We want to sell an air-powered hand rehabilitation glove for people training at home after a stroke: a right-hand glove plus a small tabletop unit that feeds it air. We're a consumer health brand and a contract manufacturer will build it, 20,000 sets a year. It sells at $149, so the landed cost has to stay under $45.

The glove should close and open each digit by itself or all together, because many users can't open the hand either. I'd like at least 60° at the knuckles, 75° at the middle joints and 45° at the last ones, and 40° and 50° at the thumb's two joints. Each fingertip should carry 0.1 kg through that range. One finger should close in 2.5 s, the whole hand in 4 s. The user has one good hand to put it on with. Keep what sits on the hand under 200 g and the whole set under 1.2 kg. The hand should be able to rest 0.7 m from the unit.

The unit has to fit in 240 x 170 x 115 mm with the glove's hose plugged in (not counting the hose itself). It should run 2.4 hours on a charge, which is a week of daily 20-minute sessions, and charge from an ordinary USB-C lead. The user must see at a glance which fingers, mode and time are set, and a wet cloth should clean the panel. Air in the glove must never go above 1.2 bar. If the power goes, the hand must be let go. The hose should pull off by hand without tools, but never blow off, and it mustn't go in upside down.

**Design reasoning**

**What the hand asks for**

1. *Load cases.* The longest lever is on the index and ring fingers, 82.5 mm from knuckle to load. 0.1 kg there asks 0.98 N x 82.5 mm = 0.081 N m, and the actuator's own weight adds about 0.008. The middle joint, 48 mm from the load, asks 0.047 N m and the last joint at most 0.019, on the middle finger. The thumb's two joints ask 0.052 and 0.018 N m. I design for 70, 85 and 50° at the fingers, and 45 and 60° at the thumb. The little finger's last joint is left undriven.

**Bending a finger from its back**

2. *Folded bellows over each joint.* The actuator must not fill the palm, so it lies on the back of the digit and lengthens. Its axis runs 12 mm above the cloth and 19.5 mm above the joint. At 85° it must grow by 1.48 rad x 19.5 = 29 mm, from 15.3 to 44 mm. A smooth tube would have to stretch to 2.9 times its length; a bellows mostly unfolds.

3. *Size of the bellows.* They are 17 mm over the crests and 8.6 mm inside the roots, so air works on a mean diameter of 12.8 mm, or 129 mm². At 1 bar that gives 12.9 N, and 12.9 x 19.5 = 0.25 N m on a nearly straight joint. Tightening folds take part of it. My estimates of the least that remains anywhere in the range, closing or opening, still to be tested:

| Joint | Needs, N m | Has, N m |
|---|---|---|
| Knuckle, 70° | 0.089 | 0.10 |
| Middle, 85° | 0.047 | 0.07 |
| Last, 50° | 0.019 | 0.15 |
| Thumb, 45° and 60° | 0.052, 0.018 | 0.15, 0.14 |

4. *Suction opens the hand.* Return springs strong enough to open a joint with 0.1 N m would take all that the knuckle has left at 70°. Suction of 0.6 bar gives 7.7 N x 19.5 mm = 0.15 N m and costs the closing stroke nothing. The folds are heat-set at the length of a straight finger, so a vented glove lies straight.

5. *Anchors between the joints.* One long bellows would lift off the finger as it arches. Thirteen short sections are therefore held by eighteen anchors, 18 mm wide and 21 mm high, which keep the crests 3.5 mm clear of the cloth. Two lengths, 19 and 11 mm, serve all five digits. Each anchor is a sewn-on seat with a snap-on cap, so the actuator is leak-tested before it is laid in.

6. *End anchors.* They take the whole thrust: at 1.2 bar, 15.4 N x 12 mm = 0.19 N m about the foot. Acetal backings under the cloth spread it over the hand and the nail.

7. *Cloth that opens.* A closed glove is hard to pull over a clenched hand. Only the fingertips have pockets, 36 mm long; the rest lies on the back of the hand and closes with hook-and-loop straps. It is 2 mm foam between knits. Over a middle joint its top must lengthen by 1.48 rad x 7.5 = 11 mm, so it has to be a stretch laminate.

**One air supply for five fingers**

8. *Two pumps and seven valves.* A pressure and a vacuum pump for each digit would be ten pumps of 65 g. Instead of two pumps and 103 g of valves, that takes the set from 1.0 to about 1.4 kg, over the limit, and costs more. So one pump of each kind feeds a gallery, and a three-way valve joins each digit to one or the other.

9. *Valves in the unit.* On the glove they would save tubes, but five at 16 g bring about 150 g on the hand to about 230 g. So five tubes, 6 mm outside and 3 inside, run as one ribbon with about 0.8 m free.

10. *Letting go.* At rest the finger valves open to the vacuum gallery, and a normally open vent valve opens that gallery to the room. Power off therefore vents every finger. The pump can reach 1.5 bar, so the pressure gallery has a spring relief valve. Set at 1.2 bar, it would let its tolerance and the rise at full flow go over the limit. It is therefore set to 1.1 bar within 5%: it stays shut up to 1.045 bar, as normal work at 1 bar needs, and opens by 1.155. It is ordered to stay below 1.2 bar at the pump's full 4.5 l/min.

11. *The plug.* At 1.2 bar air pushes it out with 5 x 28.3 mm² x 0.12 N/mm² = 17 N. Two teeth snap under leaves inside the housing. I estimate 40 N to pull it out, 25 N at the worst fit. A key stops it going in upside down.

**Fitting the unit under a sloping panel**

12. *Layout.* The pumps lie either side of the battery, under one clamp that also carries the main board. Foam sleeves, squeezed from 3 to 2.2 mm, damp what the motors pass on to the housing. The top slopes 11° toward the user.

13. *Energy.* A session averages 8 W. Two 18650 cells of 2,600 mAh would give 7.4 V x 2.6 Ah = 19.2 Wh, or just 2.4 h when new, and less as they age. The pack therefore has 3,400 mAh cells of the same size: 7.4 V x 3.4 Ah = 25.2 Wh, or 3.1 h, and 2.5 h with a fifth of their capacity gone.

14. *Closed touch panel.* Thirteen push buttons would mean thirteen gaps for a wet cloth to find. Spring keys sense through the shell and its 1 mm polycarbonate lenses, and a light mask gives displays and lamps cells of their own.

15. *No position sensors.* The controller works by time and by two pressure sensors in the unit. This keeps wiring off the hand and serves the cost.

**How it is made at 20,000 a year**

- Housing, chassis, manifold, plug, tube cover and anchors: injection-moulded ABS. With 360,000 anchors a year, seats and caps are shaped to leave the mould without slides.
- Nipples, couplings, end plugs, backings and air socket: moulded acetal.
- Manifold: two mouldings welded ultrasonically, which closes both galleries without a gasket.
- Cloth: die-cut and rolled over warm forms, or stretched over warm pads and trimmed. Lenses, diffuser and foam are die-cut.
- Bought: blow-moulded TPU bellows, TPU ribbon, silicone hoses, pumps, valves, sensors, battery, switch, speaker, connectors, O-rings and screws.

**Order of assembly and service**

1. Sew bindings and straps to the glove's back. Sew seats and backings to each digit's strips while they lie open, then close the tip with its pocket and sew the digit to the back.
2. Press bellows and fittings together, test for leaks and lay them in the seats. Push the tubes on their barbs, snap the caps on, and screw the tube cover shut over the ribbon.
3. Build and leak-test the air circuit on the bench, and lower it onto the chassis in the bowl.
4. Fit switch, battery, clamp and main board, and plug in the leads.
5. Fit lenses, diffuser, mask and touch board in the upper shell. Its lead is long enough to plug in with the top beside the bowl; then close with four screws from below.
6. For service, the glove unplugs, and the tube cover peels off to reach its screws.

**Check against the brief**

- Joint angles: missed at the little finger's last joint, which is not driven; the others are to be tested, as is the 0.1 kg. The knuckle has only about 0.01 N m to spare at 70°, before the finger's own weight, the wearer's stiffness and the cloth's stretch, so it may fall short: see step 2 below.
- One finger in 2.5 s, all in 4 s: to be tested; estimates are 2 and 3.5 s.
- Each digit alone or together: the choice of digits is met, one three-way valve each. That suction's 0.15 N m opens a clenched hand isn't shown; step 2 covers it too.
- Put on with one hand: to be tested.
- Under 200 g on the hand: to be weighed; estimate 140 to 165 g.
- Under 1.2 kg: to be weighed; estimate 1.0 kg.
- 0.7 m from the unit: met, about 0.8 m of ribbon.
- 240 x 170 x 115 mm: met, about 216 x 152 x 101 over the plug's barbs and the switch.
- 2.4 hours: to be tested; the sum gives 3.1 h with new cells and 2.5 h with a fifth of their capacity gone, if a measured session bears out the 8 W.
- USB-C charging: met, by a Type-C socket for 5 V at 1 A; 25.2 Wh / 5 W makes a full charge at least 5 h.
- Settings visible, panel wipeable: met by digits and lamps under closed lenses; sealing to be tested.
- 1.2 bar limit: to be tested. The relief valve opens at 1.1 x 1.05 = 1.155 bar at most, which leaves 0.045 bar for the rise at full flow; both are to be measured before release.
- Hand let go without power: met by the valves' rest positions; release time to be tested.
- Plug: turned-over entry is blocked. Holding and pulling force are to be tested; 40 N is a firm pull for one hand. If it is too firm, the teeth's 45° backs must slope more gently, yet still hold against the air's 17 N.
- $45 landed: not costed, and open until step 3 is done. Shared pumps, two anchor lengths, slide-free anchor moulds and the absence of position sensors serve it. The 3,400 mAh cells cost more than smaller ones, and the relief valve's close tolerance may too.

Still open: the bellows' skin stretches by an estimated 20% in a fist, and 40% on the outer side, so its life needs a cycling test. If it cracks early, it needs more or deeper folds.

Trade-offs I accept: a finger can't be shut off from both galleries, so its air can't be locked in. Nothing turns the thumb's saddle joint.

**What is to be done next**

The model that follows has no drive for the little finger's last joint, which holds up its release.

1. Little finger: ask the buyer whether its last joint may stay undriven. If not, a shorter actuator has to be worked out. Half a bellows, an anchor, a bellows and an anchor take 6.3 + 11 + 12.6 + 11 = 41 mm, and only 28 mm lie beyond the middle joint.
2. Torque: measure what the cloth, the finger's weight and a stiff hand ask of each joint, closing and opening. Where the bellows give less, they must be wider, and their anchors with them.
3. Cost: have every piece and the assembly quoted, before tools are ordered.

design.py (build123d, millimetres) builds the pieces and their assembly, and ends with product, the parts list, where each made piece names the folder of its shop programs. Its other words: bodies: what moves as one, the first standing still; joins: how the copies of a body hold; joints: a tree, each at 0 in the pose drawn; cables: drawn only; order: each copy with the way it comes from, and how far; show: about six seconds of the product at work; stands: false if it is held, hung or bolted down; mounted: what a wall, door or bench holds; slings: cloth or cord fast to two bodies; yearly: how many are made in a year; spec: the ratings, loads, sizes and flows of such a product; drives: what moves each axis; tools: tool points with their payload. Part 1 of 3:

FILE: design.py
"""Pneumatic hand rehabilitation glove (right hand) with its tabletop pump unit."""
import functools
import math

from build123d import *


# ---------------------------------------------------------------- places
UNIT = Location((0, 0, 0), (0, 0, -22))  # pump unit: +Y toward the air plug
HAND = Location((-286, -40, 91), (0, 0, -73))  # glove: +X toward the fingers, +Y toward the thumb; it is raised off the table, so that the fist can close

# ---------------------------------------------------------------- actuators
RELIEF_BAR = 1.2  # the most that the air may reach; the relief valve opens at 1.1 bar, 5% either way, and the rise at full flow comes on top
BELLOWS_D, FOLD_GAP = 17, 0.1
ROOT_BORE, ROOT_WALL, CREST_WALL = 8.6, 0.45, 0.3  # a blown wall thins toward the crests
NECK_D, NECK_BORE, NECK_L, BEAD_D, BEAD_L = 10, 7.6, 4.4, 11.4, 2.9  # its outside as it sits on a spigot, its bore as it comes
# Count and pitch of the folds. They are blown open and then heat-set on a rod at this pitch: a straight finger is their free length, and vented they draw it straight.
FOLDS = {"Long bellows": (10, 1.9), "Bellows": (9, 1.7), "Tip bellows": (9, 1.4)}
SPIGOT_D, SPIGOT_BORE, SPIGOT_LEAD, SHOULDER_D, FLANGE_T = NECK_BORE + 0.4, 5.4, 0.9, 10.4, 1.5
RIDGE_D, RIDGE_AT, RIDGE_W, RIDGE_LAND = NECK_BORE + 0.8, 2, 1.4, 0.5  # the sealing ridge under a neck's bead: 0.5 tight at the worst fit
TUBE_D = 6
TUBE_BORE, TUBE_RIDGE, BARB_L, BARB_BORE = 3, 3.8, 8, 1.7
ANCHOR_W, ANCHOR_TOP_W, ANCHOR_H, ANCHOR_WALL, ANCHOR_R = 18, 16, 21, 1.3, 1.2
AIR_Z = 12  # the bellows' axis and the anchor's seam, above the cloth
LONG_ANCHOR, SHORT_ANCHOR = 19, 11
NECK_GRIP, TUBE_GRIP = NECK_D, TUBE_D
ANCHORS = {"Base": (LONG_ANCHOR, TUBE_GRIP, NECK_GRIP), "Link": (LONG_ANCHOR, NECK_GRIP, NECK_GRIP),
           "Short": (SHORT_ANCHOR, NECK_GRIP, NECK_GRIP), "Tip": (SHORT_ANCHOR, NECK_GRIP, 0)}  # length, rear and front opening
TONGUE_T, CATCH_Z, CATCH, CATCH_PLAY, WINDOW_Y = 1.2, 18, 0.4, 0.2, 6.3
SLIT_W, SLIT_PITCH, SLIT_LAND = 1, 7.4, 3.2
SEW_HOLE, SEW_PITCH = 1.5, 6  # four to a seat, for a button sewer whose clamp holds the seat by its sides
SEAT_EDGE = 0.5
# The end anchors take a bellows' whole thrust, 0.2 N m about their foot, and are sewn through the cloth to a backing: its reach to the rear and the front, and its width
BACKINGS, BACKING_T = {"Base": (17, 8, 11), "Tip": (8.5, 7.5, 13)}, 1.2
PRONG_T, PRONG_W, PRONG_PITCH = 1.4, 3, 8.4
ELBOW_REACH, ELBOW_LEG, ELBOW_RISE = 13, 3.2, 10

# Each digit: base anchor (x, y, z on the hand), heading, its anchors, its bellows, its tip strip.
DIGITS = {
    "thumb": ((-44, 56, -29), 45, ("Base", "Link", "Tip"), ("Bellows", "Bellows"), "Long tip strip"),
    "index": ((-4, 27, 0), 20.5, ("Base", "Link", "Link", "Tip"), ("Bellows", "Bellows", "Tip bellows"), "Tip strip"),
    "middle": ((6, 8.5, 0), 5.5, ("Base", "Link", "Short", "Tip"), ("Long bellows", "Bellows", "Tip bellows"), "Tip strip"),
    "ring": ((-0.5, -17, 0), -4, ("Base", "Link", "Link", "Tip"), ("Bellows", "Bellows", "Tip bellows"), "Tip strip"),
    "little": ((-1, -37.5, -0.5), -18, ("Base", "Link", "Tip"), ("Long bellows", "Tip bellows"), "Long tip strip"),
}
THUMB_ROLL = 35  # the thumb bends toward the fingers; the wearer's saddle joint, which turns it so, is left out
RANGES = {"thumb": {"MCP": 45, "IP": 60}, "little": {"MCP": 70, "PIP": 85},
          **{finger: {"MCP": 70, "PIP": 85, "DIP": 50} for finger in ("index", "middle", "ring")}}
STROKE_S = 2  # from vented to 1 bar, for one or two fingers (75 ml of free air); all five take 3.5 s

# ---------------------------------------------------------------- cloth
CLOTH = 2
STRIP_R, STRIP_DEPTH = 6, 8  # a strip's shoulders, and its rim, which is level with the finger's joints
TIP_W, POCKET_L, POCKET_DEPTH, POCKET_R = 23, 36, 10, 9
TIP_STRIPS = {"Tip strip": 39, "Long tip strip": 44}  # from the middle of the last anchor but one
ROOT_L, ROOT_W = 25, 13  # a finger's strip laps on the back, and is bar-tacked behind its backing
# The thumb's strip widens to a gusset, and its flap is turned up and sewn on the side of the back
THUMB_SEAM, THUMB_WEB, FLAP_ANGLE, FLAP_L = [(-20, 5.5), (1.5, -25)], [(10, -35), (16, -28), (11, -5.5)], 57, 9
# Each strip is tucked under the last, from rim to rim; two rows of zigzag sew the lap, and the anchor is sewn through both layers
LAP_REAR, LAP_FRONT = 9, 7  # from the anchor's middle
PAD_RUN = 6  # of a forming pad, past the cloth's edges
# Half widths of the strips, toward the little finger and toward the thumb: at the base anchor, then at the next.
STRIP_WIDTHS = {"thumb": ((11.5, 11.5), (11.5, 11.5)), "index": ((9.8, 13), (14, 12.5)), "middle": ((13, 9.8), (16, 14)),
                "ring": ((10, 12.5), (15, 15.5)), "little": ((11.5, 10), (11.5, 11.5))}
CUFF_X, WRIST_STRAP_X, KNUCKLE_X, RIM_Z = -134, -82, 3, -26
# Rows along the hand: x, little finger's side, thumb's side, height from the rim, fullness.
BACK_ROWS = [(-141, -24, 39, 24.1, 2.4), (-114, -28, 43, 24.1, 2.6), (-89, -32, 43, 24.1, 3.0), (-64, -35, 41, 24.1, 3.6),
             (-39, -39, 41, 24.1, 4.6), (-14, -44, 42, 23.8, 6.2), (11, -49, 43, 23.6, 8.0)]
ARCH_FLARE, ARCH_LEG = 5, 14
# The wrist strap laps inside the back on both sides: it is sewn on the little finger's side, and slides on the thumb's
WRIST_INSET, WRIST_LAP = 2.8, 6
WRIST_ROWS = [(x, y0 + WRIST_INSET, y1 - WRIST_INSET, depth, 2.8) for (x, y0, y1, *_), depth in zip(BACK_ROWS, (18, 19, 20, 20))]
BINDING_W, BINDING_T = 5, 0.5
# Straps as runs of (straight, bend angle, inner radius); a positive angle bends away from the outer face.
TAB_AT, TAB_RISE, TAB_W, TAB_R = (-100, 41.5, -15), 12, 30, 12
TAB_RUN = [(9, 41, 6), (6, 61, 23), (29, 0, 0)]
STRAP_TILT = 25
THUMB_STRAP_AT, THUMB_STRAP_RISE = (-132, 27.5, -5), 3
THUMB_STRAP_RUN = [(36, -14, -40), (33, 27, 60), (7, 170, 20), (12, 0, 0)]
THUMB_STRAP_LEFT = [(1, 7), (5, 1.5), (13, 0), (28, 0), (51, 1.5), (78, 5), (100, 12.5), (114, 19), (131, 22)]
THUMB_STRAP_RIGHT = [(1, 7), (3, 13), (10, 18), (24, 20.5), (44, 24), (62, 31.5), (82, 38), (104, 41.5), (131, 43)]
THUMB_STRAP_SEAMS = [[(35, 2.5), (24, 2), (13, 2.2), (6.5, 3.3), (3.5, 7), (5, 12), (11, 16), (24, 18.3), (35, 19.5)], [(35, 0.7), (35, 11), (35, 21.2)]]
THUMB_HOOK, THUMB_HOOK_AT = (30, 12, 1), (20, 8)
PALM_STRAP_W, PALM_STRAP_X = 24, -35
STITCH_PITCH, THREAD_D, STITCH_MARGIN = 2.4, 0.7, 3

# ---------------------------------------------------------------- tube cover, ribbon and plug
COVER = HAND * Location((-69, 1, -1), (0, 0, 15))
COVER_TAPE, RIBBON_PINCH = (35, 38, 1), 0.6
COVER_L, COVER_W, COVER_H, COVER_R, COVER_WALL = 41, 58, 14, 3, 1.5
FAN_PITCH, COVER_SCREWS, COVER_POST_H = 10, [(-6, -23.2), (-6, 23.2)], 4.5
TUBE_Z = COVER_WALL + TUBE_D / 2
THUMB_FAN, THUMB_BOW = 13.5, (-49.5, 36.5, -2)  # the thumb's tube in the cover's middle, and on the hand; no tube is bent tighter than three diameters
# The ribbon's middle from the plug to the cover: x, y, z, and how far it is banked.
RIBBON = [(54, 151, 40, 35), (58, 186, 38, 66), (43, 225, 32, 83), (16, 261, 25, 78), (-18, 282, 19, 60), (-59, 287, 16, 62), (-105, 286, 15.2, 85),
          (-153, 293, 16, 98), (-200, 301, 20, 100), (-246, 306, 28, 86), (-286, 304, 32, 60), (-324, 296, 32, 52), (-365, 280, 39, 60),
          (-388, 245, 60, 62), (-381, 192, 82, 40), (-359, 139, 95, 15), (-339, 94, 97, 3)]
PORT_PITCH, PORT_Z = 8, 40
PORTS = [PORT_PITCH * k for k in (-2, -1, 0, 1, 2)]  # thumb to little finger
PLUG_Y, PLUG_W, PLUG_H, PLUG_RIB, PLUG_RIB_PITCH, PLUG_RIBS = 100, 48, 15, 2, 3.4, 3
PLUG_END = PLUG_Y + (PLUG_RIBS - 1) * PLUG_RIB_PITCH + PLUG_RIB
NOZZLE_D, NOZZLE_BORE, NOZZLE_L, PLUG_CORE_D = 5.7, 1.9, 8, 7
PLUG_WEB, PLUG_WEB_R, PLUG_RIB_R = 2, 0.8, 0.6  # the web between the ports, its roots and those of the ribs
SEAL_BORE, SEAL_CORD, SEAL_GROOVE_D, SEAL_GROOVE_W, SEAL_AT = 3.5, 1.5, 3.6, 2, 4.8
SOCKET_Y, SOCKET_T, SOCKET_L, SOCKET_W, SOCKET_H, SOCKET_BORE = 77, 3, 12, 58, 18, 6
# Two leaves of the socket, safe inside the housing, snap over a tooth on each side of the plug
# Each presses with 13 N at 1.1% strain: the plug goes in with 23 N and pulls out with 40 N (25 N at the worst fit); the air pushes on it with 17 N at most.
LEAF_W, LEAF_T, LEAF_Z, LEAF_END, LEAF_BAR = 14, 1.5, 5.6, 93.2, 1.5
TOOTH_W, TOOTH_CATCH, TOOTH_LEAD, TOOTH_BACK, TOOTH_PLAY = 8, 0.7, 30, 45, 0.3
CHEEK_X, CHEEK_T, CHEEK_H, KEY_L = 22.3, 2.8, 8, 7  # one cheek runs on as a key, and meets a post of the socket if the plug is turned over
WINDOW_W, WINDOW_H, WINDOW_THROAT, WINDOW_FLARE = 48.4, 13.2, 88.5, 14
SOCKET_RIB_X, SOCKET_NOTCH = 26.5, 2

# ---------------------------------------------------------------- housing
WALL, DRAFT = 2.2, 0.6
SHUT_OFF = 3  # the lean of slots and windows where a mould's halves shut on each other
ROOT_R = 0.7  # at the roots of ribs, cells and bosses
EGG_A, EGG_B, SEAM_Z, FLOOR_Z = 75, 99, 57, 2
EGG_TAPER = 0.05  # the egg narrows toward the air plug
# The bowl: height, and how far it lies inside the seam across and along.
BOWL_ROWS = [(FLOOR_Z, 15.5, 19), (3.2, 11.5, 14.4), (7.5, 8.2, 10.3), (15, 5.6, 7.1), (25, 3.3, 4.2), (36, 1.6, 2.1), (44, 0.85, 1.1), (51, 0.33, 0.44), (SEAM_Z, 0, 0)]
SLOPE, LENS_TIP = 11, (-75, 100)
PANEL = Plane((0, *LENS_TIP), (1, 0, 0), (0, math.sin(math.radians(SLOPE)), math.cos(math.radians(SLOPE))))
TOP_FROM, TOP_TO, TOP_A = -4, 174, 62.5
# The upper shell: ovals of half width a, from a front point (y, z) to a rear one.
SHELL_ROWS = [(EGG_A, -EGG_B, SEAM_Z, EGG_B, SEAM_Z), (74.6, -98.2, 66, 98.9, 58.8), (73.8, -96.4, 75, 98.7, 60.6), (72.4, -93.5, 83.5, 98.5, 62.3),
              (70.5, -89.6, 91.3, 98.2, 63.9), (68.2, -85.7, 96.8, 97.7, 65.3), (65.6, -82.2, 99.8, 96.9, 66.3)]
SHELL_TAPERS = [EGG_TAPER * share for share in (1, 0.95, 0.85, 0.7, 0.55, 0.35, 0.2)]
SEAM_GAP = 0.3
LIP_H, LIP_T, LIP_PLAY = 2.2, 1.05, 0.15
STEP_H, STEP_CENTRE, STEP_A, STEP_B = 3, 55, 72, 83.5
LENS_T, LENS_PLAY = 1, 0.35
LENS_EDGE = [(0, 0), (22, 6.5), (39, 24), (52, 47), (58.5, 76), (54, 99), (43, 114), (24, 126), (0, 131)]
CRESCENT_EDGE = [(59.6, 103), (56.5, 117), (49, 137), (36, 154.5), (20, 166.5), (0, 171.5)]
DECK = LENS_T + WALL
STEP_R = 2  # under the plateau's step
POSTS = [(-26, -63, 80), (26, -63, 80), (-40, 55, 58), (40, 55, 58)]  # x, y, height of the joint
WELL_D, POST_D = 6.2, 9
FEET, FOOT_D, FOOT_H = [(x, y) for x in (-33, 33) for y in (-36, 36)], 12, 3
USB_W, USB_H, USB_L, USB_MOUTH, USB_PLAY = 8.94, 3.26, 7.3, -97.9, 0.35  # USB Type-C receptacle
SWITCH_TURN = 13  # the flank's slant at the switch
SWITCH = Plane(Pos(-71.3, 25.2, 48.5) * Rot(0, 0, -SWITCH_TURN) * Rot(0, -DRAFT, 0) * Plane(Vector(), (0, 1, 0), (-1, 0, 0)).location)
SWITCH_HOLE = (19.2, 12.9)  # cut-out of a 21 x 15 rocker switch, for a panel of 3 at most
SWITCH_REACH = 5  # of the window to either side of the switch's face
BIG, SMALL = 2.9, 2.2  # tapping screws
PILOT = {BIG: 2.3, SMALL: 1.75}
CLEAR = {BIG: 3.3, SMALL: 2.6}

# ---------------------------------------------------------------- touch panel, in the panel's plane
DIFFUSER_T, MASK_T, TOUCH_DEPTH, BOARD_T = 0.5, 1.3, 10, 1.6
PANEL_EDGE = [(17, 1), (47, 38), (47, 100), (30, 122), (10, 130)]
TOUCH_EDGE = [(17, 8), (47, 38), (47, 104), (32, 124), (37, 148), (16, 163)]
TOUCH_SCREWS = [(-26, 58), (26, 58), (-11, 121), (11, 121)]
MASK_SCREWS, MASK_JOINT, CUP_D = [(-40, 47), (40, 47), (-24, 116), (24, 116)], 7.7, 6.2
PALM_WINDOW = [(-22, 49), (-23, 60), (-13, 79), (14, 79), (22, 64), (23, 49), (10, 43), (-11, 43)]
FINGER_WINDOWS = [((-18, 57), (-33.5, 37.5)), ((-9.5, 46), (-13.7, 11)), ((0, 46), (0.8, 7)), ((8.7, 46), (14.3, 12)), ((17.5, 50), (31, 25))]
FINGER_WINDOW_W = 6
FINGER_KEYS = [(-31, 40.5), (-12.8, 18.5), (0.6, 17), (13, 20), (28.5, 29.7)]
MAIN_KEYS = [(-29, 95.5), (29, 95.5), (-37.5, 79), (37.5, 79), (0, 122.5)]
CRESCENT_KEYS = [(-30.5, 143), (0, 157), (30.5, 143)]
MODE_LAMPS, LAMP_D = [(10.8 * k, 109.5) for k in (-1.5, -0.5, 0.5, 1.5)], 3
DIGIT_PITCH, TIMER_AT, LEVELS_AT, DIGIT_H = 7.6, (0, 91), [(-38, 62), (38, 62)], 10
GAUGE_AT, GAUGE_SIZE, PALM_CELL_AT, PALM_CELL = (-24.5, 26), (6, 12), (0, 62), (36, 24)
SPRING_D, SPRING_WIRE, SPRING_LEG, LEG_HOLE = 7, 0.4, 2.6, 0.7
SPRING_R = (SPRING_D - SPRING_WIRE) / 2
TOUCH_SOCKET = (20, 136)

# ---------------------------------------------------------------- inside the pump unit
CHASSIS_Z, PLATE_T, CHASSIS_A, CHASSIS_B, CHASSIS_END = 21, 2, 62, 82, 52
CHASSIS_TOP = CHASSIS_Z + PLATE_T
CHASSIS_SCREWS, FOOT_SCREWS, FOOT_T = [(-10, -69), (10, -69)], [(-16, 47), (16, 47)], 3
BEARER_PITCH, BEARER_Y, BEARER_L = 56, -6, 92
PUMP_X, PUMP_D, HEAD_L, MOTOR_D, MOTOR_L, PUMP_PORT, PUMP_TAG = 41, 27, 27, 24.4, 31, 6, 8
BREATHER_Y, BREATHER_END, SILENCER_D, SILENCER_L = 18, 16, 8, 10
SLEEVE_T, SLEEVE_L, SLEEVE_Y, SLEEVE_SQUEEZE, SADDLES = 3, 24, -52, 0.8, (-45, -33)
CRADLE_R = MOTOR_D / 2 + SLEEVE_T - SLEEVE_SQUEEZE
BATTERY, BATTERY_Y, PAD, PAD_SQUEEZE = (36.6, 68, 19), -28, (30, 44, 3), 0.8
CLAMP_Z, CLAMP_POSTS, RIB = 55.5, [(x, y) for x in (-22.5, 22.5) for y in (-40, -14)], 1.4
CLAMP_EDGE = [(9, -85), (13, -50), (55, -50), (55, -28), (38, -8)]
MAIN_Z, MAIN_REAR, MAIN_FRONT = 63, -4, -55
MAIN_EDGE = [(6.2, -96.7), (6.2, -94), (18, -82), (18, MAIN_FRONT), (52, MAIN_FRONT), (52, MAIN_REAR)]
MAIN_SCREWS = [(-46, -39), (46, -39), (-33, -19), (33, -19), (0, -80)]
VALVE_PITCH, VALVE_W, VALVE_H, VALVE_FLANGE, COIL_H, COIL_L = 11, 10.6, 30, 4, 17, 18
STATIONS = [VALVE_PITCH * k for k in range(-3, 4)]  # vent, five fingers, relief
GALLERY_Z, GALLERY_W, VALVE_SCREW_Z, AIR_HOLE = 6, 4, 12, 2.5
VALVE_PLATE_Y, VALVE_PLATE_T, MANIFOLD_W, MANIFOLD_T, VALVE_BOSS_H = 33.5, 2.5, 103, 6, 3.5
MANIFOLD_H = 2 * (PORT_Z - CHASSIS_TOP)
VALVE_SEAL, VALVE_SEAT_D, VALVE_SEAT_DEPTH = (2.5, 1.2), 4.8, 0.95  # O-ring 2.5 x 1.2, squeezed by a fifth; its seat is 0.1 tight, and keeps it
# Two pins set each valve on the plate; they let no valve go on turned round, or in the place of another kind.
VALVE_PIN_D, VALVE_PIN_L, VALVE_PIN_PLAY = 1.5, 1.4, 0.2
VALVE_PINS = {kind: [(3.7, 13), at] for kind, at in (("vent", (-3.7, -10.8)), ("finger", (3.7, -13)), ("relief", (3.7, -10.8)))}
WELD_AT, WELD_W, WELD_H, WELD_GROOVE = 0.75, 0.9, 0.6, 0.4
HOSE_D, HOSE_BORE, HOSE_RIDGE, HOSE_BARB_L, SPOUT_BORE = 5, 3, 3.8, 7, 1.4
SENSOR_X, SENSOR_BOSS, SENSOR, SENSOR_NOZZLE = 31, 3, (9, 9, 6), 3
SPEAKER_Y, SPEAKER_D, SPEAKER_H = 63, 20, 4.5
PH_PITCH, PH_BACK, PH_MOUTH, PH_H, PH_OUT, PH_GRIP = 2, 1.4, 6.3, 4.8, 2, 0.04  # JST PH, side entry
FIT_PITCH, FIT_BACK, FIT_MOUTH, FIT_H, FIT_OUT, FIT_CATCH = 3, 1, 8.9, 4.4, 7.7, 6.4  # Molex Micro-Fit 3.0, one row, right angle
FIT_PEG_D, FIT_PEG_AT = 3, 4.32
PICO_PITCH, PICO_W, PICO_BACK, PICO_MOUTH, PICO_H, PICO_IN, PICO_OUT = 1.25, 4.25, 1.05, 4.45, 3.5, 3, 1  # Molex PicoBlade, two poles, right angle
POWER = ("switch", "battery")  # these two are Micro-Fit, for 5 A a contact; their plugs go into no other socket
OWN_SERIES = (*POWER, "speaker")  # the speaker's is PicoBlade, so that it can't be swapped with a pump's
# Sockets on the main board: poles, x, and the edge that they face.
SOCKETS = {"switch": (2, -44, 1), "vacuum sensor": (3, -33, 1), "battery": (3, -21, 1), "valves": (12, 0, 1), "speaker": (2, 18.5, 1),
           "pressure sensor": (3, 28, 1), "panel": (4, 42, 1), "vacuum pump": (2, -36, -1), "pressure pump": (2, 36, -1)}
# The panel's lead is 190 long, and lies in a loop beside the pressure pump.
PANEL_LOOP = [(26, 33, 60), (46, 24, 57), (60, 8, 50), (61, -16, 42), (60, -36, 50), (60, -24, 61), (60, -2, 63), (56, 11, 65), (46, 11, 67)]

ALONG_X, ALONG_Y, AGAINST_Y = Rot(0, 90, 0), Rot(-90, 0, 0), Rot(90, 0, 0)  # turn a piece's Z into that way
ON_FLOOR = (Align.CENTER, Align.CENTER, Align.MIN)


# ================================================================ shapes that many pieces use
def lean(height, angle=DRAFT):
    return abs(height) * math.tan(math.radians(angle))


def both_sides(half):
    """An outline that is symmetric about x = 0, from its right half."""
    return [*half, *[(-x, y) for x, y in reversed(half) if x]]


def turned(*profile):
    """A round body about Z, from (radius, z) corners."""
    with BuildPart() as body:
        with BuildSketch(Plane.XZ):
            Polygon(*profile, align=None)
        revolve(axis=Axis.Z)
    return body.part


def peg(d, height, draft=DRAFT):
    """A round boss or core pin, d across at its tip, from z = 0 up or down."""
    return turned((0, 0), (d / 2 + lean(height, draft), 0), (d / 2, height), (0, height))


def block(length, width, height, radius=0, draft=DRAFT):
    """A rib, pad or pocket, length by width at its tip, from z = 0 up or down."""
    grow = lean(height, draft)
    with BuildPart() as body:
        for z, more in ((0, grow), (height, 0)):
            with BuildSketch(Plane.XY.offset(z)):
                if radius:
                    RectangleRounded(length + 2 * more, width + 2 * more, radius + more)
                else:
                    Rectangle(length + 2 * more, width + 2 * more)
        loft(ruled=True)
    return body.part


def roots(part, plane):
    """The edges along which ribs, cells and bosses stand on the part's face in that plane; the plane's Z points away from the part."""
    face = part.faces().filter_by(plane).filter_by(lambda f: abs(plane.to_local_coords(f.center()).Z) < 0.01).sort_by(SortBy.AREA)[-1]
    walls = [f for f in part.faces() if plane.to_local_coords(f.center()).Z > 0.01]
    standing = {edge for wall in walls for edge in wall.edges()}
    return [edge for edge in face.edges() if edge in standing]


def under_side(z):
    return Plane((0, 0, z), z_dir=(0, 0, -1))


def barb(bore, ridge, length):
    """A hose tail from z = 0 up, for a hose of that bore."""
    r = ridge / 2
    return turned((0, 0), (r - 0.15, 0), (r - 0.2, length - 3), (r, length - 3), (bore / 2 - 0.05, length), (0, length))


def hose_barb():
    return barb(HOSE_BORE, HOSE_RIDGE, HOSE_BARB_L)


# ================================================================ actuators
def bellows_length(name):
    count, pitch = FOLDS[name]
    return count * pitch


def fold_points(name, side):
    """(radius, z) on a fold's outer (1) or inner (-1) face: its round root, both ends of its flank, and its round crest."""
    pitch = FOLDS[name][1]
    low, high = [(pitch - FOLD_GAP - wall) / 2 for wall in (ROOT_WALL, CREST_WALL)]
    root, crest = Vector((ROOT_BORE + ROOT_WALL) / 2 + low, 0), Vector((BELLOWS_D - CREST_WALL) / 2 - high, pitch / 2)
    low, high = low - side * ROOT_WALL / 2, high + side * CREST_WALL / 2
    normal = (crest - root).normalized().rotate(Axis.Z, math.degrees(math.acos((low + high) / (crest - root).length)))
    return root - Vector(low, 0), root + normal * low, crest - normal * high, crest + Vector(high, 0)


@functools.cache
def make_bellows(name="Bellows"):
    count, pitch = FOLDS[name]
    outer, inner = fold_points(name, 1), fold_points(name, -1)
    neck = [outer[0], (NECK_D / 2, ROOT_WALL / 2), (NECK_D / 2, NECK_L - BEAD_L), (BEAD_D / 2, NECK_L - BEAD_L), (BEAD_D / 2, NECK_L),
            (NECK_BORE / 2, NECK_L), (NECK_BORE / 2, ROOT_WALL), inner[0]]
    at = lambda corner, k, side=1: (Vector(corner).X, k * pitch + side * Vector(corner).Y)
    with BuildPart() as bellows:
        with BuildSketch(Plane.XZ):
            with BuildLine():
                for root, low, high, crest in (outer, inner):
                    for k in range(count):
                        Line(at(low, k), at(high, k))
                        ThreePointArc(at(high, k), at(crest, k), at(high, k + 1, -1))
                        Line(at(high, k + 1, -1), at(low, k + 1, -1))
                    for k in range(1, count):
                        ThreePointArc(at(low, k, -1), at(root, k), at(low, k))
                    for k, side in ((0, 1), (count, -1)):
                        TangentArc(at(root, k), at(low, k, side), tangent=(0, side))
                for k, side in ((0, -1), (count, 1)):
                    Polyline(*[at(corner, k, side) for corner in neck])
            make_face()
        revolve(axis=Axis.Z)
    return bellows.part


def make_long_bellows():
    return make_bellows("Long bellows")


def make_tip_bellows():
    return make_bellows("Tip bellows")


def cap_side(z):
    """Half the width of an anchor's cap at that height."""
    return (ANCHOR_W - (ANCHOR_W - ANCHOR_TOP_W) * (z - AIR_Z) / (ANCHOR_H - AIR_Z)) / 2


def tongue_width(kind):
    return 7 if ANCHORS[kind][0] == LONG_ANCHOR else 4


def anchor_openings(kind):
    """The round openings of the end walls, which grip a bellows' neck or a tube."""
    length, rear, front = ANCHORS[kind]
    return [Pos(end * (length / 2 - 1), 0, AIR_Z) * ALONG_X * Solid.make_cylinder(d / 2, 4, Plane.XY.offset(-2)) for end, d in ((-1, rear), (1, front)) if d]


RECESS_Y = cap_side(CATCH_Z) - TONGUE_T - 0.08
BARB_Y = RECESS_Y - CATCH


def barb_windows(kind):
    """They run up through a seat's floor and free its barbs; their open sides lean as shut-offs"""
    wall = ANCHOR_W / 2 - TONGUE_T
    with BuildPart() as windows:
        for z, outer in ((0, wall + lean(AIR_Z)), (AIR_Z, wall), (CATCH_Z, cap_side(CATCH_Z) - TONGUE_T)):
            more = lean(CATCH_Z - z, SHUT_OFF)
            with BuildSketch(Plane.XY.offset(z)), Locations((0, outer)):
                Rectangle(tongue_width(kind) + 0.2 + 2 * more, outer - WINDOW_Y + more, align=(Align.CENTER, Align.MAX))
        loft(ruled=True)
        mirror(about=Plane.XZ)
    return windows.solids()


@functools.cache
def make_seat(kind):
    """An anchor's lower half: a tray that is sewn to the cloth, with two tongues that snap over the cap."""
    length, top = ANCHORS[kind][0], ANCHOR_H - 0.2
    shrink = 2 * lean(AIR_Z)
    with BuildPart() as seat:
        with Locations((0, 0, AIR_Z)):
            add(block(length - shrink, ANCHOR_W - shrink, -AIR_Z, ANCHOR_R))
        fillet(seat.edges().group_by(Axis.Z)[0], SEAT_EDGE)
        with Locations((0, 0, AIR_Z)):
            add(block(length - 2 * ANCHOR_WALL - shrink, ANCHOR_W - 2 * ANCHOR_WALL - shrink, ANCHOR_WALL - AIR_Z, 0.4), mode=Mode.SUBTRACT)
        add(anchor_openings(kind), mode=Mode.SUBTRACT)
        add(barb_windows(kind), mode=Mode.SUBTRACT)
        with BuildPart():
            with BuildSketch(Plane.YZ):
                Polygon((ANCHOR_W / 2 - TONGUE_T, AIR_Z), (ANCHOR_W / 2, AIR_Z), (cap_side(top), top), (RECESS_Y + 0.35, top),
                        (BARB_Y, CATCH_Z + 0.5), (BARB_Y, CATCH_Z), (cap_side(CATCH_Z) - TONGUE_T, CATCH_Z), align=None)
                mirror(about=Plane.YZ)
            extrude(amount=length, both=True)
            with Locations((0, 0, AIR_Z)):
                add(block(tongue_width(kind) - 0.2, 2 * ANCHOR_W, top - AIR_Z), mode=Mode.INTERSECT)
        with GridLocations(length / 2, SEW_PITCH, 2, 2):
            Cylinder(SEW_HOLE / 2, 2 * ANCHOR_WALL + 1, mode=Mode.SUBTRACT)
    return seat.part


@functools.cache
def make_backing(kind):
    """Lies under an end anchor's cloth, on z = 0 and below: it takes the stitches, and spreads the anchor's pitching along the hand or the nail"""
    rear, front, width = BACKINGS[kind]
    with BuildPart() as backing:
        with BuildSketch(), Locations(((front - rear) / 2, 0)):
            RectangleRounded(rear + front, width, width / 2 - 1)
        extrude(amount=-BACKING_T)
        fillet(backing.edges().group_by(Axis.Z)[0], BACKING_T - 0.4)
        with GridLocations(ANCHORS[kind][0] / 2, SEW_PITCH, 2, 2):
            Hole(SEW_HOLE / 2)
    return backing.part


def make_base_backing():
    return make_backing("Base")


def make_tip_backing():
    return make_backing("Tip")


@functools.cache
def make_cap(kind):
    """An anchor's upper half, with two slits and a recess for each tongue."""
    length, roof = ANCHORS[kind][0], ANCHOR_H - ANCHOR_WALL
    wide, end_lean = tongue_width(kind) + 0.3, 0.3
    with BuildPart() as cap:
        with BuildSketch(Plane.XY.offset(AIR_Z)):
            RectangleRounded(length, ANCHOR_W, ANCHOR_R)
        with BuildSketch(Plane.XY.offset(ANCHOR_H)):
            RectangleRounded(length - 2 * end_lean, ANCHOR_TOP_W, ANCHOR_R)
        loft(ruled=True)
        chamfer(cap.edges().group_by(Axis.Z)[-1], 0.4)
        with BuildPart(mode=Mode.SUBTRACT):
            for z, less in ((AIR_Z, 0), (roof, end_lean)):
                with BuildSketch(Plane.XY.offset(z)):
                    RectangleRounded(length - 2 * ANCHOR_WALL - 2 * less, 2 * (cap_side(z) - ANCHOR_WALL), 0.4)
            loft(ruled=True)
            with BuildPart(mode=Mode.SUBTRACT):  # the wall behind each recess
                with BuildSketch(Plane.YZ):
                    Polygon((RECESS_Y - 0.9, AIR_Z), (ANCHOR_W, AIR_Z), (ANCHOR_W, roof), (BARB_Y - 1.1, roof), align=None)
                    mirror(about=Plane.YZ)
                extrude(amount=length, both=True)
                with Locations((0, 0, roof)):
                    add(block(wide + 1.8, 3 * ANCHOR_W, AIR_Z - roof), mode=Mode.INTERSECT)
        with BuildPart(mode=Mode.SUBTRACT):
            with BuildSketch(Plane.YZ):
                Polygon((RECESS_Y + lean(CATCH_Z - AIR_Z), AIR_Z), (ANCHOR_W, AIR_Z), (ANCHOR_W, ANCHOR_H), (BARB_Y - 0.15, ANCHOR_H),
                        (BARB_Y - 0.1, CATCH_Z - CATCH_PLAY), (RECESS_Y, CATCH_Z - CATCH_PLAY), align=None)
                mirror(about=Plane.YZ)
            extrude(amount=length, both=True)
            with Locations((0, 0, ANCHOR_H)):
                add(block(wide, 3 * ANCHOR_W, AIR_Z - ANCHOR_H), mode=Mode.INTERSECT)
        add(anchor_openings(kind), mode=Mode.SUBTRACT)
        with Locations((0, 0, roof)), GridLocations(0, SLIT_PITCH, 1, 2):
            Box(length - 2 * SLIT_LAND, SLIT_W, 2 * ANCHOR_WALL + 1, mode=Mode.SUBTRACT)
    return cap.part


def make_base_seat():
    return make_seat("Base")


def make_link_seat():
    return make_seat("Link")


def make_short_seat():
    return make_seat("Short")


def make_tip_seat():
    return make_seat("Tip")


def make_base_cap():
    return make_cap("Base")


def make_link_cap():
    return make_cap("Link")


def make_short_cap():
    return make_cap("Short")


def make_tip_cap():
    return make_cap("Tip")


def spigot(start):
    """Outer corners of the stub that stretches a bellows' neck, from its shoulder up; its ridge seals in the neck's bead, just inside the anchor's wall."""
    end, ridge = start + NECK_L, start + RIDGE_AT
    return [(SHOULDER_D / 2, start), (SPIGOT_D / 2, start), (SPIGOT_D / 2, ridge - RIDGE_W / 2), (RIDGE_D / 2, ridge - RIDGE_LAND / 2), (RIDGE_D / 2, ridge + RIDGE_LAND / 2),
            (SPIGOT_D / 2, ridge + RIDGE_W / 2), (SPIGOT_D / 2, end - SPIGOT_LEAD), (NECK_BORE / 2 - 0.2, end), (SPIGOT_BORE / 2 + 0.1, end)]


def waist(back, shoulder, d):
    """Outer corners between a fitting's two flanges, from the outer face of the rear one."""
    return [(SHOULDER_D / 2, back), (SHOULDER_D / 2, back + FLANGE_T), (d / 2, back + FLANGE_T + 0.1), (d / 2, shoulder - FLANGE_T - 0.1), (SHOULDER_D / 2, shoulder - FLANGE_T)]


@functools.cache
def make_coupling(length=LONG_ANCHOR):
    """Joins two bellows inside an anchor"""
    shoulder = length / 2 - NECK_L
    middle = waist(-shoulder, shoulder, NECK_BORE)[1:] if length == LONG_ANCHOR else []
    with BuildPart() as coupling:
        with BuildSketch(Plane.XZ):
            Polygon(*[(r, -z) for r, z in reversed(spigot(shoulder))], *middle, *spigot(shoulder), (SPIGOT_BORE / 2, 0), align=None)
        revolve(axis=Axis.Z)
    return coupling.part


def make_short_coupling():
    return make_coupling(SHORT_ANCHOR)


def inner_end(length):
    """How far a fitting reaches toward an anchor's end wall."""
    return length / 2 - ANCHOR_WALL - 0.3


@functools.cache
def make_end_plug():
    """Shuts the last bellows"""
    shoulder, back = SHORT_ANCHOR / 2 - NECK_L, -inner_end(SHORT_ANCHOR)
    with BuildPart() as plug:
        with BuildSketch(Plane.XZ):
            Polygon((0, back), *waist(back, shoulder, NECK_BORE), *spigot(shoulder), (SPIGOT_BORE / 2, back + FLANGE_T), (0, back + FLANGE_T), align=None)
        revolve(axis=Axis.Z)
    return plug.part


NIPPLE_ROOT = LONG_ANCHOR / 2 - NECK_L - FLANGE_T


@functools.cache
def make_inlet_nipple():
    """Takes the tube on a barb, between two prongs that bear on the anchor's rear wall"""
    shoulder, back = LONG_ANCHOR / 2 - NECK_L, -inner_end(LONG_ANCHOR)
    with BuildPart() as nipple:
        with BuildSketch(Plane.XZ):
            Polygon((0, NIPPLE_ROOT), (SHOULDER_D / 2, NIPPLE_ROOT), *spigot(shoulder), (SPIGOT_BORE / 2, shoulder), (0, shoulder), align=None)
        revolve(axis=Axis.Z)
        with Locations(Pos(0, 0, NIPPLE_ROOT) * Rot(180, 0, 0)):
            add(barb(TUBE_BORE, TUBE_RIDGE, BARB_L))
            with GridLocations(PRONG_PITCH, 0, 2, 1):
                Box(PRONG_T, PRONG_W, NIPPLE_ROOT - back, align=ON_FLOOR)
        with Locations((0, 0, shoulder)):
            add(peg(BARB_BORE, -BARB_L - FLANGE_T), mode=Mode.SUBTRACT)
    return nipple.part


def elbow_bores():
    """The bore along the finger, and the one up the barb."""
    shoulder, end = LONG_ANCHOR / 2 - NECK_L, -ELBOW_REACH - 1.4
    return [turned((0, end), (1.3, end), (1.5, shoulder + 1), (0, shoulder + 1)), Pos(ELBOW_LEG + BARB_L, 0, -ELBOW_REACH) * ALONG_X * peg(BARB_BORE - 0.2, -ELBOW_LEG - BARB_L)]


@functools.cache
def make_elbow_nipple():
    """The thumb's inlet, whose barb points up to the tube cover"""
    shoulder, back, stem = LONG_ANCHOR / 2 - NECK_L, -inner_end(LONG_ANCHOR), TUBE_GRIP / 2 - 0.1
    with BuildPart() as elbow:
        with BuildSketch(Plane.XZ):
            Polygon((0, -ELBOW_REACH - stem), (stem, -ELBOW_REACH - stem), (stem, back), *waist(back, shoulder, 2 * stem),
                    *spigot(shoulder), (SPIGOT_BORE / 2, shoulder), (0, shoulder), align=None)
        revolve(axis=Axis.Z)
        with Locations(Pos(2, 0, -ELBOW_REACH) * ALONG_X):
            add(barb(TUBE_BORE, TUBE_RIDGE, BARB_L + ELBOW_LEG - 2))
        add(elbow_bores(), mode=Mode.SUBTRACT)
    return elbow.part


def digit_place(digit):
    at, heading, *_ = DIGITS[digit]
    return HAND * Location(at, (0, 0, heading)) * Rot(-THUMB_ROLL * (digit == "thumb"), 0, 0)


def stations(digit):
    """Along a digit: the middle of each anchor, the start of each bellows, and the fingertip."""
    _, _, anchors, sections, strip = DIGITS[digit]
    middles, starts = [0], []
    for rear, section, front in zip(anchors, sections, anchors[1:]):
        starts.append(middles[-1] + ANCHORS[rear][0] / 2)
        middles.append(starts[-1] + bellows_length(section) + ANCHORS[front][0] / 2)
    return middles, starts, middles[-2] + TIP_STRIPS[strip]


# ================================================================ cloth
def arch(x, y0, y1, height, fullness, inset):
    """A section across the hand: a full arch on z = 0, with legs that run on below it."""
    middle, half, flare, side = (y0 + y1) / 2, (y1 - y0) / 2, lean(1, ARCH_FLARE), []
    for angle in range(0, 90, 9):
        c, s = math.cos(math.radians(angle)), math.sin(math.radians(angle))
        reach = (c ** fullness + s ** fullness) ** (-1 / fullness)
        normal = Vector(c ** (fullness - 1) / half, s ** (fullness - 1) / height).normalized()
        z = height * reach * s - inset * normal.Y
        side.append(((half - flare * z) * reach * c - inset * normal.X, z))
    points = [(x, middle + y, z) for y, z in both_sides([*side, (0, height - inset)])]
    with BuildLine() as line:
        Spline(*points, tangents=((0, -flare, 1), (0, -flare, -1)))
        Polyline(points[-1], (x, points[-1][1] - ARCH_LEG * flare, -ARCH_LEG), (x, points[0][1] + ARCH_LEG * flare, -ARCH_LEG), points[0])
    return line.wire()


def mound(rows, inset=0):
    """The hand under the cloth, lofted through its rows."""
    return Solid.make_loft([arch(*row, inset) for row in rows])


def draped(rows, end, outer=0, inner=CLOTH, lap=0):
    """Cloth between two insets, from the cuff's edge on."""
    with BuildPart() as cloth:
        add(mound(rows, outer))
        add(mound(rows, inner), mode=Mode.SUBTRACT)
        with Locations(((CUFF_X + end) / 2, 0, -lap)):
            Box(end - CUFF_X, 200, 60, align=ON_FLOOR, mode=Mode.INTERSECT)
    return cloth.part


@functools.cache
def make_glove_back():
    return draped(BACK_ROWS, KNUCKLE_X)


def make_cuff_binding():
    return draped(BACK_ROWS, CUFF_X + BINDING_W, -BINDING_T, 0)


WRIST_ROWS_FLIPPED = [(x, -y1, -y0, depth, fullness) for x, y0, y1, depth, fullness in WRIST_ROWS]


@functools.cache
def make_wrist_strap():
    return draped(WRIST_ROWS_FLIPPED, WRIST_STRAP_X, lap=WRIST_LAP)


def make_strap_binding():
    return draped(WRIST_ROWS_FLIPPED, CUFF_X + BINDING_W, -BINDING_T, 0)


def patch(length, width, thickness, radius):
    with BuildPart() as tape:
        with BuildSketch():
            RectangleRounded(length, width, radius)
        extrude(amount=thickness)
    return tape.part


def make_thumb_hook():
    """Hook tape under the thumb strap's round end; it holds anywhere on the back's pile"""
    return patch(*THUMB_HOOK, 5)


def finger_form(inset=0):
    """A fingertip's pad under its pocket: it ends at x = 0, and rises from below z = 0."""
    half = TIP_W / 2 - inset
    with BuildPart() as form:
        with BuildSketch(Plane.XY.offset(-PAD_RUN)):
            with Locations((-TIP_W / 2, 0)):
                Circle(half)
                Rectangle(POCKET_L + PAD_RUN - TIP_W / 2, 2 * half, align=(Align.MAX, Align.CENTER))
        extrude(amount=PAD_RUN + POCKET_DEPTH - inset)
        fillet(form.edges().group_by(Axis.Z)[-1].sort_by(Axis.X)[1:], POCKET_R - inset)
    return form.part


@functools.cache
def make_finger_pocket():
    with BuildPart() as cloth:
        add(finger_form())
        add(finger_form(CLOTH), mode=Mode.SUBTRACT)
        Box(POCKET_L, 2 * TIP_W, POCKET_DEPTH + 1, align=(Align.MAX, Align.CENTER, Align.MIN), mode=Mode.INTERSECT)
    return cloth.part


def strip_widths(digit, x):
    """A knuckle strip's two half widths, so far from its base anchor."""
    return [near + (far - near) * x / stations(digit)[0][1] for near, far in zip(*STRIP_WIDTHS[digit])]


def finger_section(widths, inset):
    """Across a finger's back, so far inside the cloth's outer face: flat, with round shoulders, and legs that run on below the rim."""
    left, right, foot = inset - widths[0], widths[1] - inset, -STRIP_DEPTH - PAD_RUN
    with BuildSketch() as section:
        Polygon((left, foot), (right, foot), (right, -inset), (left, -inset), align=None)
        fillet(section.vertices().group_by(Axis.Y)[-1], STRIP_R - inset)
    return section.sketch


def strip_form(name, inset=0):
    """The finger under a digit's middle strip, or under a tip strip, from the middle of the anchor behind it; it steps down where the strip is tucked under the last."""
    plain, step = (TIP_W / 2, TIP_W / 2), LAP_FRONT + inset * math.tan(math.radians(22.5))
    if name in TIP_STRIPS:
        rear, front, ahead = plain, plain, [TIP_STRIPS[name] - TIP_W / 2]
    else:
        _, start, end, _ = stations(name)[0]
        rear, front = strip_widths(name, start - LAP_REAR - PAD_RUN), strip_widths(name, start + LAP_FRONT)
        ahead = [end - start - LAP_REAR, end - start + LAP_FRONT + PAD_RUN]
    with BuildPart() as form:
        for x, widths, tuck in [(-LAP_REAR - PAD_RUN, rear, CLOTH), (step, front, CLOTH), (step + CLOTH, front, 0), *[(x, plain, 0) for x in ahead]]:
            with BuildSketch(Plane.YZ.offset(x)):
                add(finger_section(widths, inset + tuck))
        loft(ruled=True)
        if name in TIP_STRIPS:
            with BuildSketch(Plane.YZ.offset(ahead[0])):
                add(finger_section(plain, inset))
                split(bisect_by=Plane.YZ, keep=Keep.BOTTOM)
            revolve(axis=Axis((ahead[0], 0, 0), (0, 0, 1)), revolution_arc=180)
    return form.part


@functools.cache
def make_strip(name):
    """The cloth over a finger's middle joint, or over its last joint and its nail."""
    end = TIP_STRIPS[name] + 1 if name in TIP_STRIPS else stations(name)[0][2] - stations(name)[0][1] + LAP_FRONT
    with BuildPart() as strip:
        add(strip_form(name))
        add(strip_form(name, CLOTH), mode=Mode.SUBTRACT)
        with Locations((-LAP_REAR, 0, -STRIP_DEPTH)):
            Box(LAP_REAR + end, 2 * TIP_W, STRIP_DEPTH + 1, align=(Align.MIN, Align.CENTER, Align.MIN), mode=Mode.INTERSECT)
    return strip.part


def strip_plan(digit):
    """A knuckle strip's flat top, and for each side the line along which its edge rolls down."""
    end = stations(digit)[0][1] + LAP_FRONT
    (x, _, _), heading, *_ = DIGITS[digit]
    edges, turn = [], math.radians(heading)
    for side, near, far in zip((-1, 1), strip_widths(digit, 0), strip_widths(digit, end)):
        a, b = Vector(0, side * (near - STRIP_R)), Vector(end, side * (far - STRIP_R))
        if digit != "thumb":  # the roll begins where the strip leaves the back of the hand
            clear = max((KNUCKLE_X + 0.8 - x + side * y * math.sin(turn)) / math.cos(turn) for y in (near - STRIP_R, near + 1))
            a += (b - a) * max(clear, LONG_ANCHOR / 2 - 1) / end
        elif side < 0:
            a += Vector(THUMB_WEB[-1][0] + 3, 0)
        edges.append((a, b))
    (a0, b0), (a1, b1) = edges
    root = [*THUMB_SEAM, *THUMB_WEB] if digit == "thumb" else [(-ROOT_L, ROOT_W / 2), (-ROOT_L, -ROOT_W / 2)]
    return [*root, *[(p.X, p.Y) for p in (a0, b0, b1, a1)]], edges


@functools.cache
def make_knuckle_strip(digit):
    """The cloth over a knuckle: flat under the anchors, its edges rolled down round the finger."""
    top, edges = strip_plan(digit)
    with BuildPart() as strip:
        with BuildSketch(Plane.XY.offset(-CLOTH)):
            Polygon(*top, align=None)
        extrude(amount=CLOTH)
        for side, (a, b) in zip((-1, 1), edges):
            along = (b - a).normalized() * side
            with BuildSketch(Plane((a.X, a.Y, -STRIP_R), (-along.Y, along.X, 0), along)):
                Circle(STRIP_R)
                Circle(STRIP_R - CLOTH, mode=Mode.SUBTRACT)
                Rectangle(STRIP_R, STRIP_R, align=Align.MIN, mode=Mode.INTERSECT)
                with Locations((STRIP_R, 0)):
                    Rectangle(CLOTH, STRIP_DEPTH - STRIP_R, align=Align.MAX)
            extrude(amount=(b - a).length, dir=(b - a).normalized())
        if digit == "thumb":
            a, b = [Vector(*corner, -CLOTH) for corner in THUMB_SEAM]
            side = Plane(a, (b - a).cross(Vector(0, 0, 1)), (0, 0, 1)) * strap_side([(0, -FLAP_ANGLE, -2 * CLOTH), (FLAP_L, 0, 0)])
            extrude(side, amount=(b - a).length, dir=(b - a).normalized())
    return strip.part


def strap_line(run, rise, offset):
    """A strap seen from the side, offset from its inner face: for each run, where it starts, and its bend's start, middle and end."""
    at, heading, out = Vector(0, 0), rise, []
    normal = lambda angle: Vector(0, 1).rotate(Axis.Z, angle)
    for straight, angle, radius in run:
        bend = at + Vector(straight, 0).rotate(Axis.Z, heading)
        centre = bend - normal(heading) * radius
        out.append([at + normal(heading) * offset, *[centre + normal(heading - angle * f) * (radius + offset) for f in (0, 0.5, 1)]])
        heading -= angle
        at = centre + normal(heading) * radius
    return out


def strap_side(run, rise=0):
    inner, outer = strap_line(run, rise, 0), strap_line(run, rise, CLOTH)
    with BuildSketch(Plane.XZ) as side:
        with BuildLine():
            for (start, *bend), (straight, angle, _) in zip(inner + outer, run + run):
                if straight:
                    Line(start, bend[0])
                if angle:
                    ThreePointArc(*bend)
            Line(inner[0][0], outer[0][0])
            Line(inner[-1][-1], outer[-1][-1])
        make_face()
    return side.sketch


@functools.cache
def make_strap_tab():
    """The cuff's closure: sewn on the thumb's side of the back, it is drawn round the wrist and hooks on the wrist strap's pile."""
    end = strap_line(TAB_RUN, TAB_RISE, CLOTH / 2)[-1][-1]
    with BuildPart() as tab:
        extrude(strap_side(TAB_RUN, TAB_RISE), amount=TAB_W / 2, both=True)
        with BuildSketch(Plane.YZ), Locations((0, end.Y)):
            RectangleRounded(TAB_W, 100, TAB_R, align=(Align.CENTER, Align.MIN))
        extrude(amount=60, both=True, mode=Mode.INTERSECT)
    return tab.part


TAB = HAND * Plane(TAB_AT, (0, 0, -1), (0, 1, 0)).location
THUMB_STRAP_NOSE = 145


def thumb_strap_plan():
    left, right = THUMB_STRAP_LEFT, THUMB_STRAP_RIGHT
    with BuildSketch(Plane.XY.offset(-40)) as plan:
        with BuildLine():
            Spline(*reversed(left), *right[1:])
            Polyline(left[-1], (THUMB_STRAP_NOSE, left[-1][1]), (THUMB_STRAP_NOSE, right[-1][1]), right[-1])
        make_face()
    return plan.sketch


@functools.cache
def make_thumb_strap():
    """Runs from the wrist over the thumb's base anchor and down through the web."""
    with BuildPart() as strap:
        extrude(strap_side(THUMB_STRAP_RUN, THUMB_STRAP_RISE), amount=60, both=True)
        extrude(thumb_strap_plan(), amount=80, dir=(0, 0, 1), mode=Mode.INTERSECT)
    return strap.part

THUMB_STRAP = HAND * Location(THUMB_STRAP_AT, (-STRAP_TILT, 0, 0))
THUMB_STRAP_END = THUMB_STRAP * Rot(0, -THUMB_STRAP_RISE, 0)
PALM_STRAP_Y = -43.5


def palm_strap_run():
    """Down from the little finger's rim and across the palm; its end is sewn under that of the thumb strap, and the two wrap the hand as one."""
    end = (Location(THUMB_STRAP_AT, (-STRAP_TILT, 0, 0)) * Pos(0, THUMB_STRAP_LEFT[-2][1] - 3, strap_line(THUMB_STRAP_RUN, THUMB_STRAP_RISE, CLOTH)[-1][-1].Y)).position
    radius, ease, tilt = 6, 10, math.radians(STRAP_TILT)
    drop = RIM_Z - (end.Z + ease * (1 - math.cos(tilt))) - radius
    across = end.Y - ease * math.sin(tilt) - (PALM_STRAP_Y + CLOTH) - radius
    return [(drop, 90, radius), (across, -STRAP_TILT, -ease), (25, 0, 0)]


@functools.cache
def make_palm_strap():
    with BuildPart() as strap:
        extrude(strap_side(palm_strap_run()), amount=PALM_STRAP_W, dir=(0, 1, 0))
    return strap.part


# ================================================================ tube cover, ribbon and plug
REAR_SLOT, FRONT_SLOT = 5 * TUBE_D + 0.4, 4 * FAN_PITCH + 10
BASE_PLAY = 0.2


def cover_slots():
    """The rear slot grips the ribbon; the front one lets the tubes fan out. Their widths hold at the tubes' middle."""
    return [Pos(end * COVER_L / 2, 0, 0) * block(6, width - 2 * lean(TUBE_D / 2 + over, SHUT_OFF), COVER_WALL + TUBE_D + over, draft=SHUT_OFF)
            for end, width, over in ((-1, REAR_SLOT, -0.2), (1, FRONT_SLOT, 1.5))]


@functools.cache
def make_tube_cover():
    with BuildPart() as cover:
        add(block(COVER_L - 1, COVER_W - 1, COVER_H, COVER_R, draft=2))
        fillet(cover.edges().group_by(Axis.Z)[-1], 1.8)
        add(block(COVER_L - 0.9 - 2 * COVER_WALL, COVER_W - 0.9 - 2 * COVER_WALL, COVER_H - COVER_WALL, COVER_R - COVER_WALL, draft=2), mode=Mode.SUBTRACT)
        add(cover_slots(), mode=Mode.SUBTRACT)
        with Locations(*[(x, y, COVER_H - COVER_WALL) for x, y in COVER_SCREWS]):
            add(peg(2 * SMALL, COVER_POST_H + COVER_WALL - COVER_H))
        fillet(roots(cover, under_side(COVER_H - COVER_WALL)), COVER_WALL / 2)
        with Locations(*[(x, y, COVER_POST_H) for x, y in COVER_SCREWS]):
            add(peg(PILOT[SMALL] - 0.1, COVER_H - COVER_WALL - COVER_POST_H), mode=Mode.SUBTRACT)
    return cover.part


@functools.cache
def make_cover_base():
    """The floor of the tube cover; its bead pinches the ribbon against the rear slot"""
    inset = 2 * (COVER_WALL + BASE_PLAY)
    with BuildPart() as base:
        with BuildSketch():
            RectangleRounded(COVER_L - inset, COVER_W - inset, COVER_R - COVER_WALL + 0.3)
        extrude(amount=COVER_WALL)
        with Locations((inset / 2 - COVER_L / 2 + 0.9, 0, COVER_WALL)):
            add(block(1, REAR_SLOT, RIBBON_PINCH, draft=20))
        with Locations(*COVER_SCREWS):
            add(peg(7.2, COVER_POST_H))
            add(peg(4.6, COVER_POST_H - COVER_WALL), mode=Mode.SUBTRACT)
            Cylinder(CLEAR[SMALL] / 2, 2 * COVER_POST_H, mode=Mode.SUBTRACT)
    return base.part


def make_cover_tape():
    """Hook tape: the cover peels off the glove, and its screws can then be reached"""
    return patch(*COVER_TAPE, 3)


def point(place, *at):
    return (place * Pos(*at)).position


def way(place, *along):
    return point(place, *along) - place.position


def hose(d, bore, runs):
    """A hose from a point, through bends of (points, first heading, last heading) with straights between them, to a point."""
    with BuildPart() as tube:
        with BuildLine():
            path, last = [], runs[0]
            for points, first, final in runs[1:-1]:
                path += [Line(last, points[0]), Spline(*points, tangents=(first, final), tangent_scalars=(1, 1))]
                last = points[-1]
            path.append(Line(last, runs[-1]))
        ring = lambda run, at, across: Wire.make_circle(across / 2, Plane(run @ at, z_dir=run % at))
        walls = [wall for run in path for across in (d, bore) for wall in Solid.sweep(Face(ring(run, 0, across)), run).faces().sort_by(SortBy.AREA)[2:]]
        rims = [Face(ring(run, at, d), [ring(run, at, bore)]) for run, at in ((path[0], 0), (path[-1], 1))]
        add(Solid(Shell(walls + rims)))
    return tube.part


ELBOW = digit_place("thumb") * Pos(0, 0, AIR_Z) * Rot(-ELBOW_RISE, 0, 0) * ALONG_X * Rot(0, 0, -90)


@functools.cache
def make_ribbon_tube(digit):
    """One of the ribbon's five tubes, from its barb on the plug to its digit."""
    k = list(DIGITS).index(digit) - 2
    middle = [point(UNIT, 0, PLUG_END + BARB_L, PORT_Z), *[Vector(*row[:3]) for row in RIBBON], point(COVER, -COVER_L / 2 - 4, 0, TUBE_Z)]
    loop = [point(UNIT, k * PORT_PITCH, PLUG_END + BARB_L, PORT_Z)]
    for before, here, after, row in zip(middle, middle[1:], middle[2:], RIBBON):
        ahead = ((after - here).normalized() + (here - before).normalized()).normalized()
        outward = ahead.cross(Vector(0, 0, 1)).normalized().rotate(Axis((0, 0, 0), ahead), row[3])
        loop.append(here + outward * k * TUBE_D)
    loop.append(point(COVER, -COVER_L / 2 - 4, -k * TUBE_D, TUBE_Z))
    fan = [point(COVER, -COVER_L / 2 + 5, -k * TUBE_D, TUBE_Z), point(COVER, 0, -k * (TUBE_D + 1.3), TUBE_Z), point(COVER, COVER_L / 2 - 1, -k * FAN_PITCH, TUBE_Z + 0.6)]
    if digit == "thumb":
        fan[1] = point(COVER, 0, THUMB_FAN, TUBE_Z)
        fan += [point(HAND, *THUMB_BOW), point(ELBOW, ELBOW_LEG + BARB_L, 0, -ELBOW_REACH)]
        heading, end = way(ELBOW, -1, 0, 0), point(ELBOW, ELBOW_LEG, 0, -ELBOW_REACH)
    else:
        place = digit_place(digit)
        fan += [point(place, -LONG_ANCHOR / 2 - 1.5, 0, AIR_Z)]
        heading, end = way(place, 1, 0, 0), point(place, NIPPLE_ROOT, 0, AIR_Z)
    return hose(TUBE_D, TUBE_BORE, [point(UNIT, k * PORT_PITCH, PLUG_END, PORT_Z), (loop, way(UNIT, 0, 1, 0), way(COVER, 1, 0, 0)), (fan, way(COVER, 1, 0, 0), heading), end])


SOCKET_MOUTH = SOCKET_Y + SOCKET_L
BORE_MEET, LEAF_CATCH = PLUG_END, LEAF_END - LEAF_BAR


def plug_tooth():
    """Seen from the side: a lead-in, a land, and a back that lets go under a firm pull."""
    top, foot = LEAF_Z + TOOTH_CATCH, LEAF_Z - TOOTH_PLAY
    crest = SOCKET_MOUTH + (top - foot) / math.tan(math.radians(TOOTH_LEAD))
    heel = LEAF_CATCH + TOOTH_PLAY / math.tan(math.radians(TOOTH_BACK))
    land = heel - (top - foot) / math.tan(math.radians(TOOTH_BACK))
    return [(SOCKET_MOUTH, 0), (heel + lean(foot), 0), (heel, foot), (land, top), (crest, top), (SOCKET_MOUTH + lean(foot), foot)]
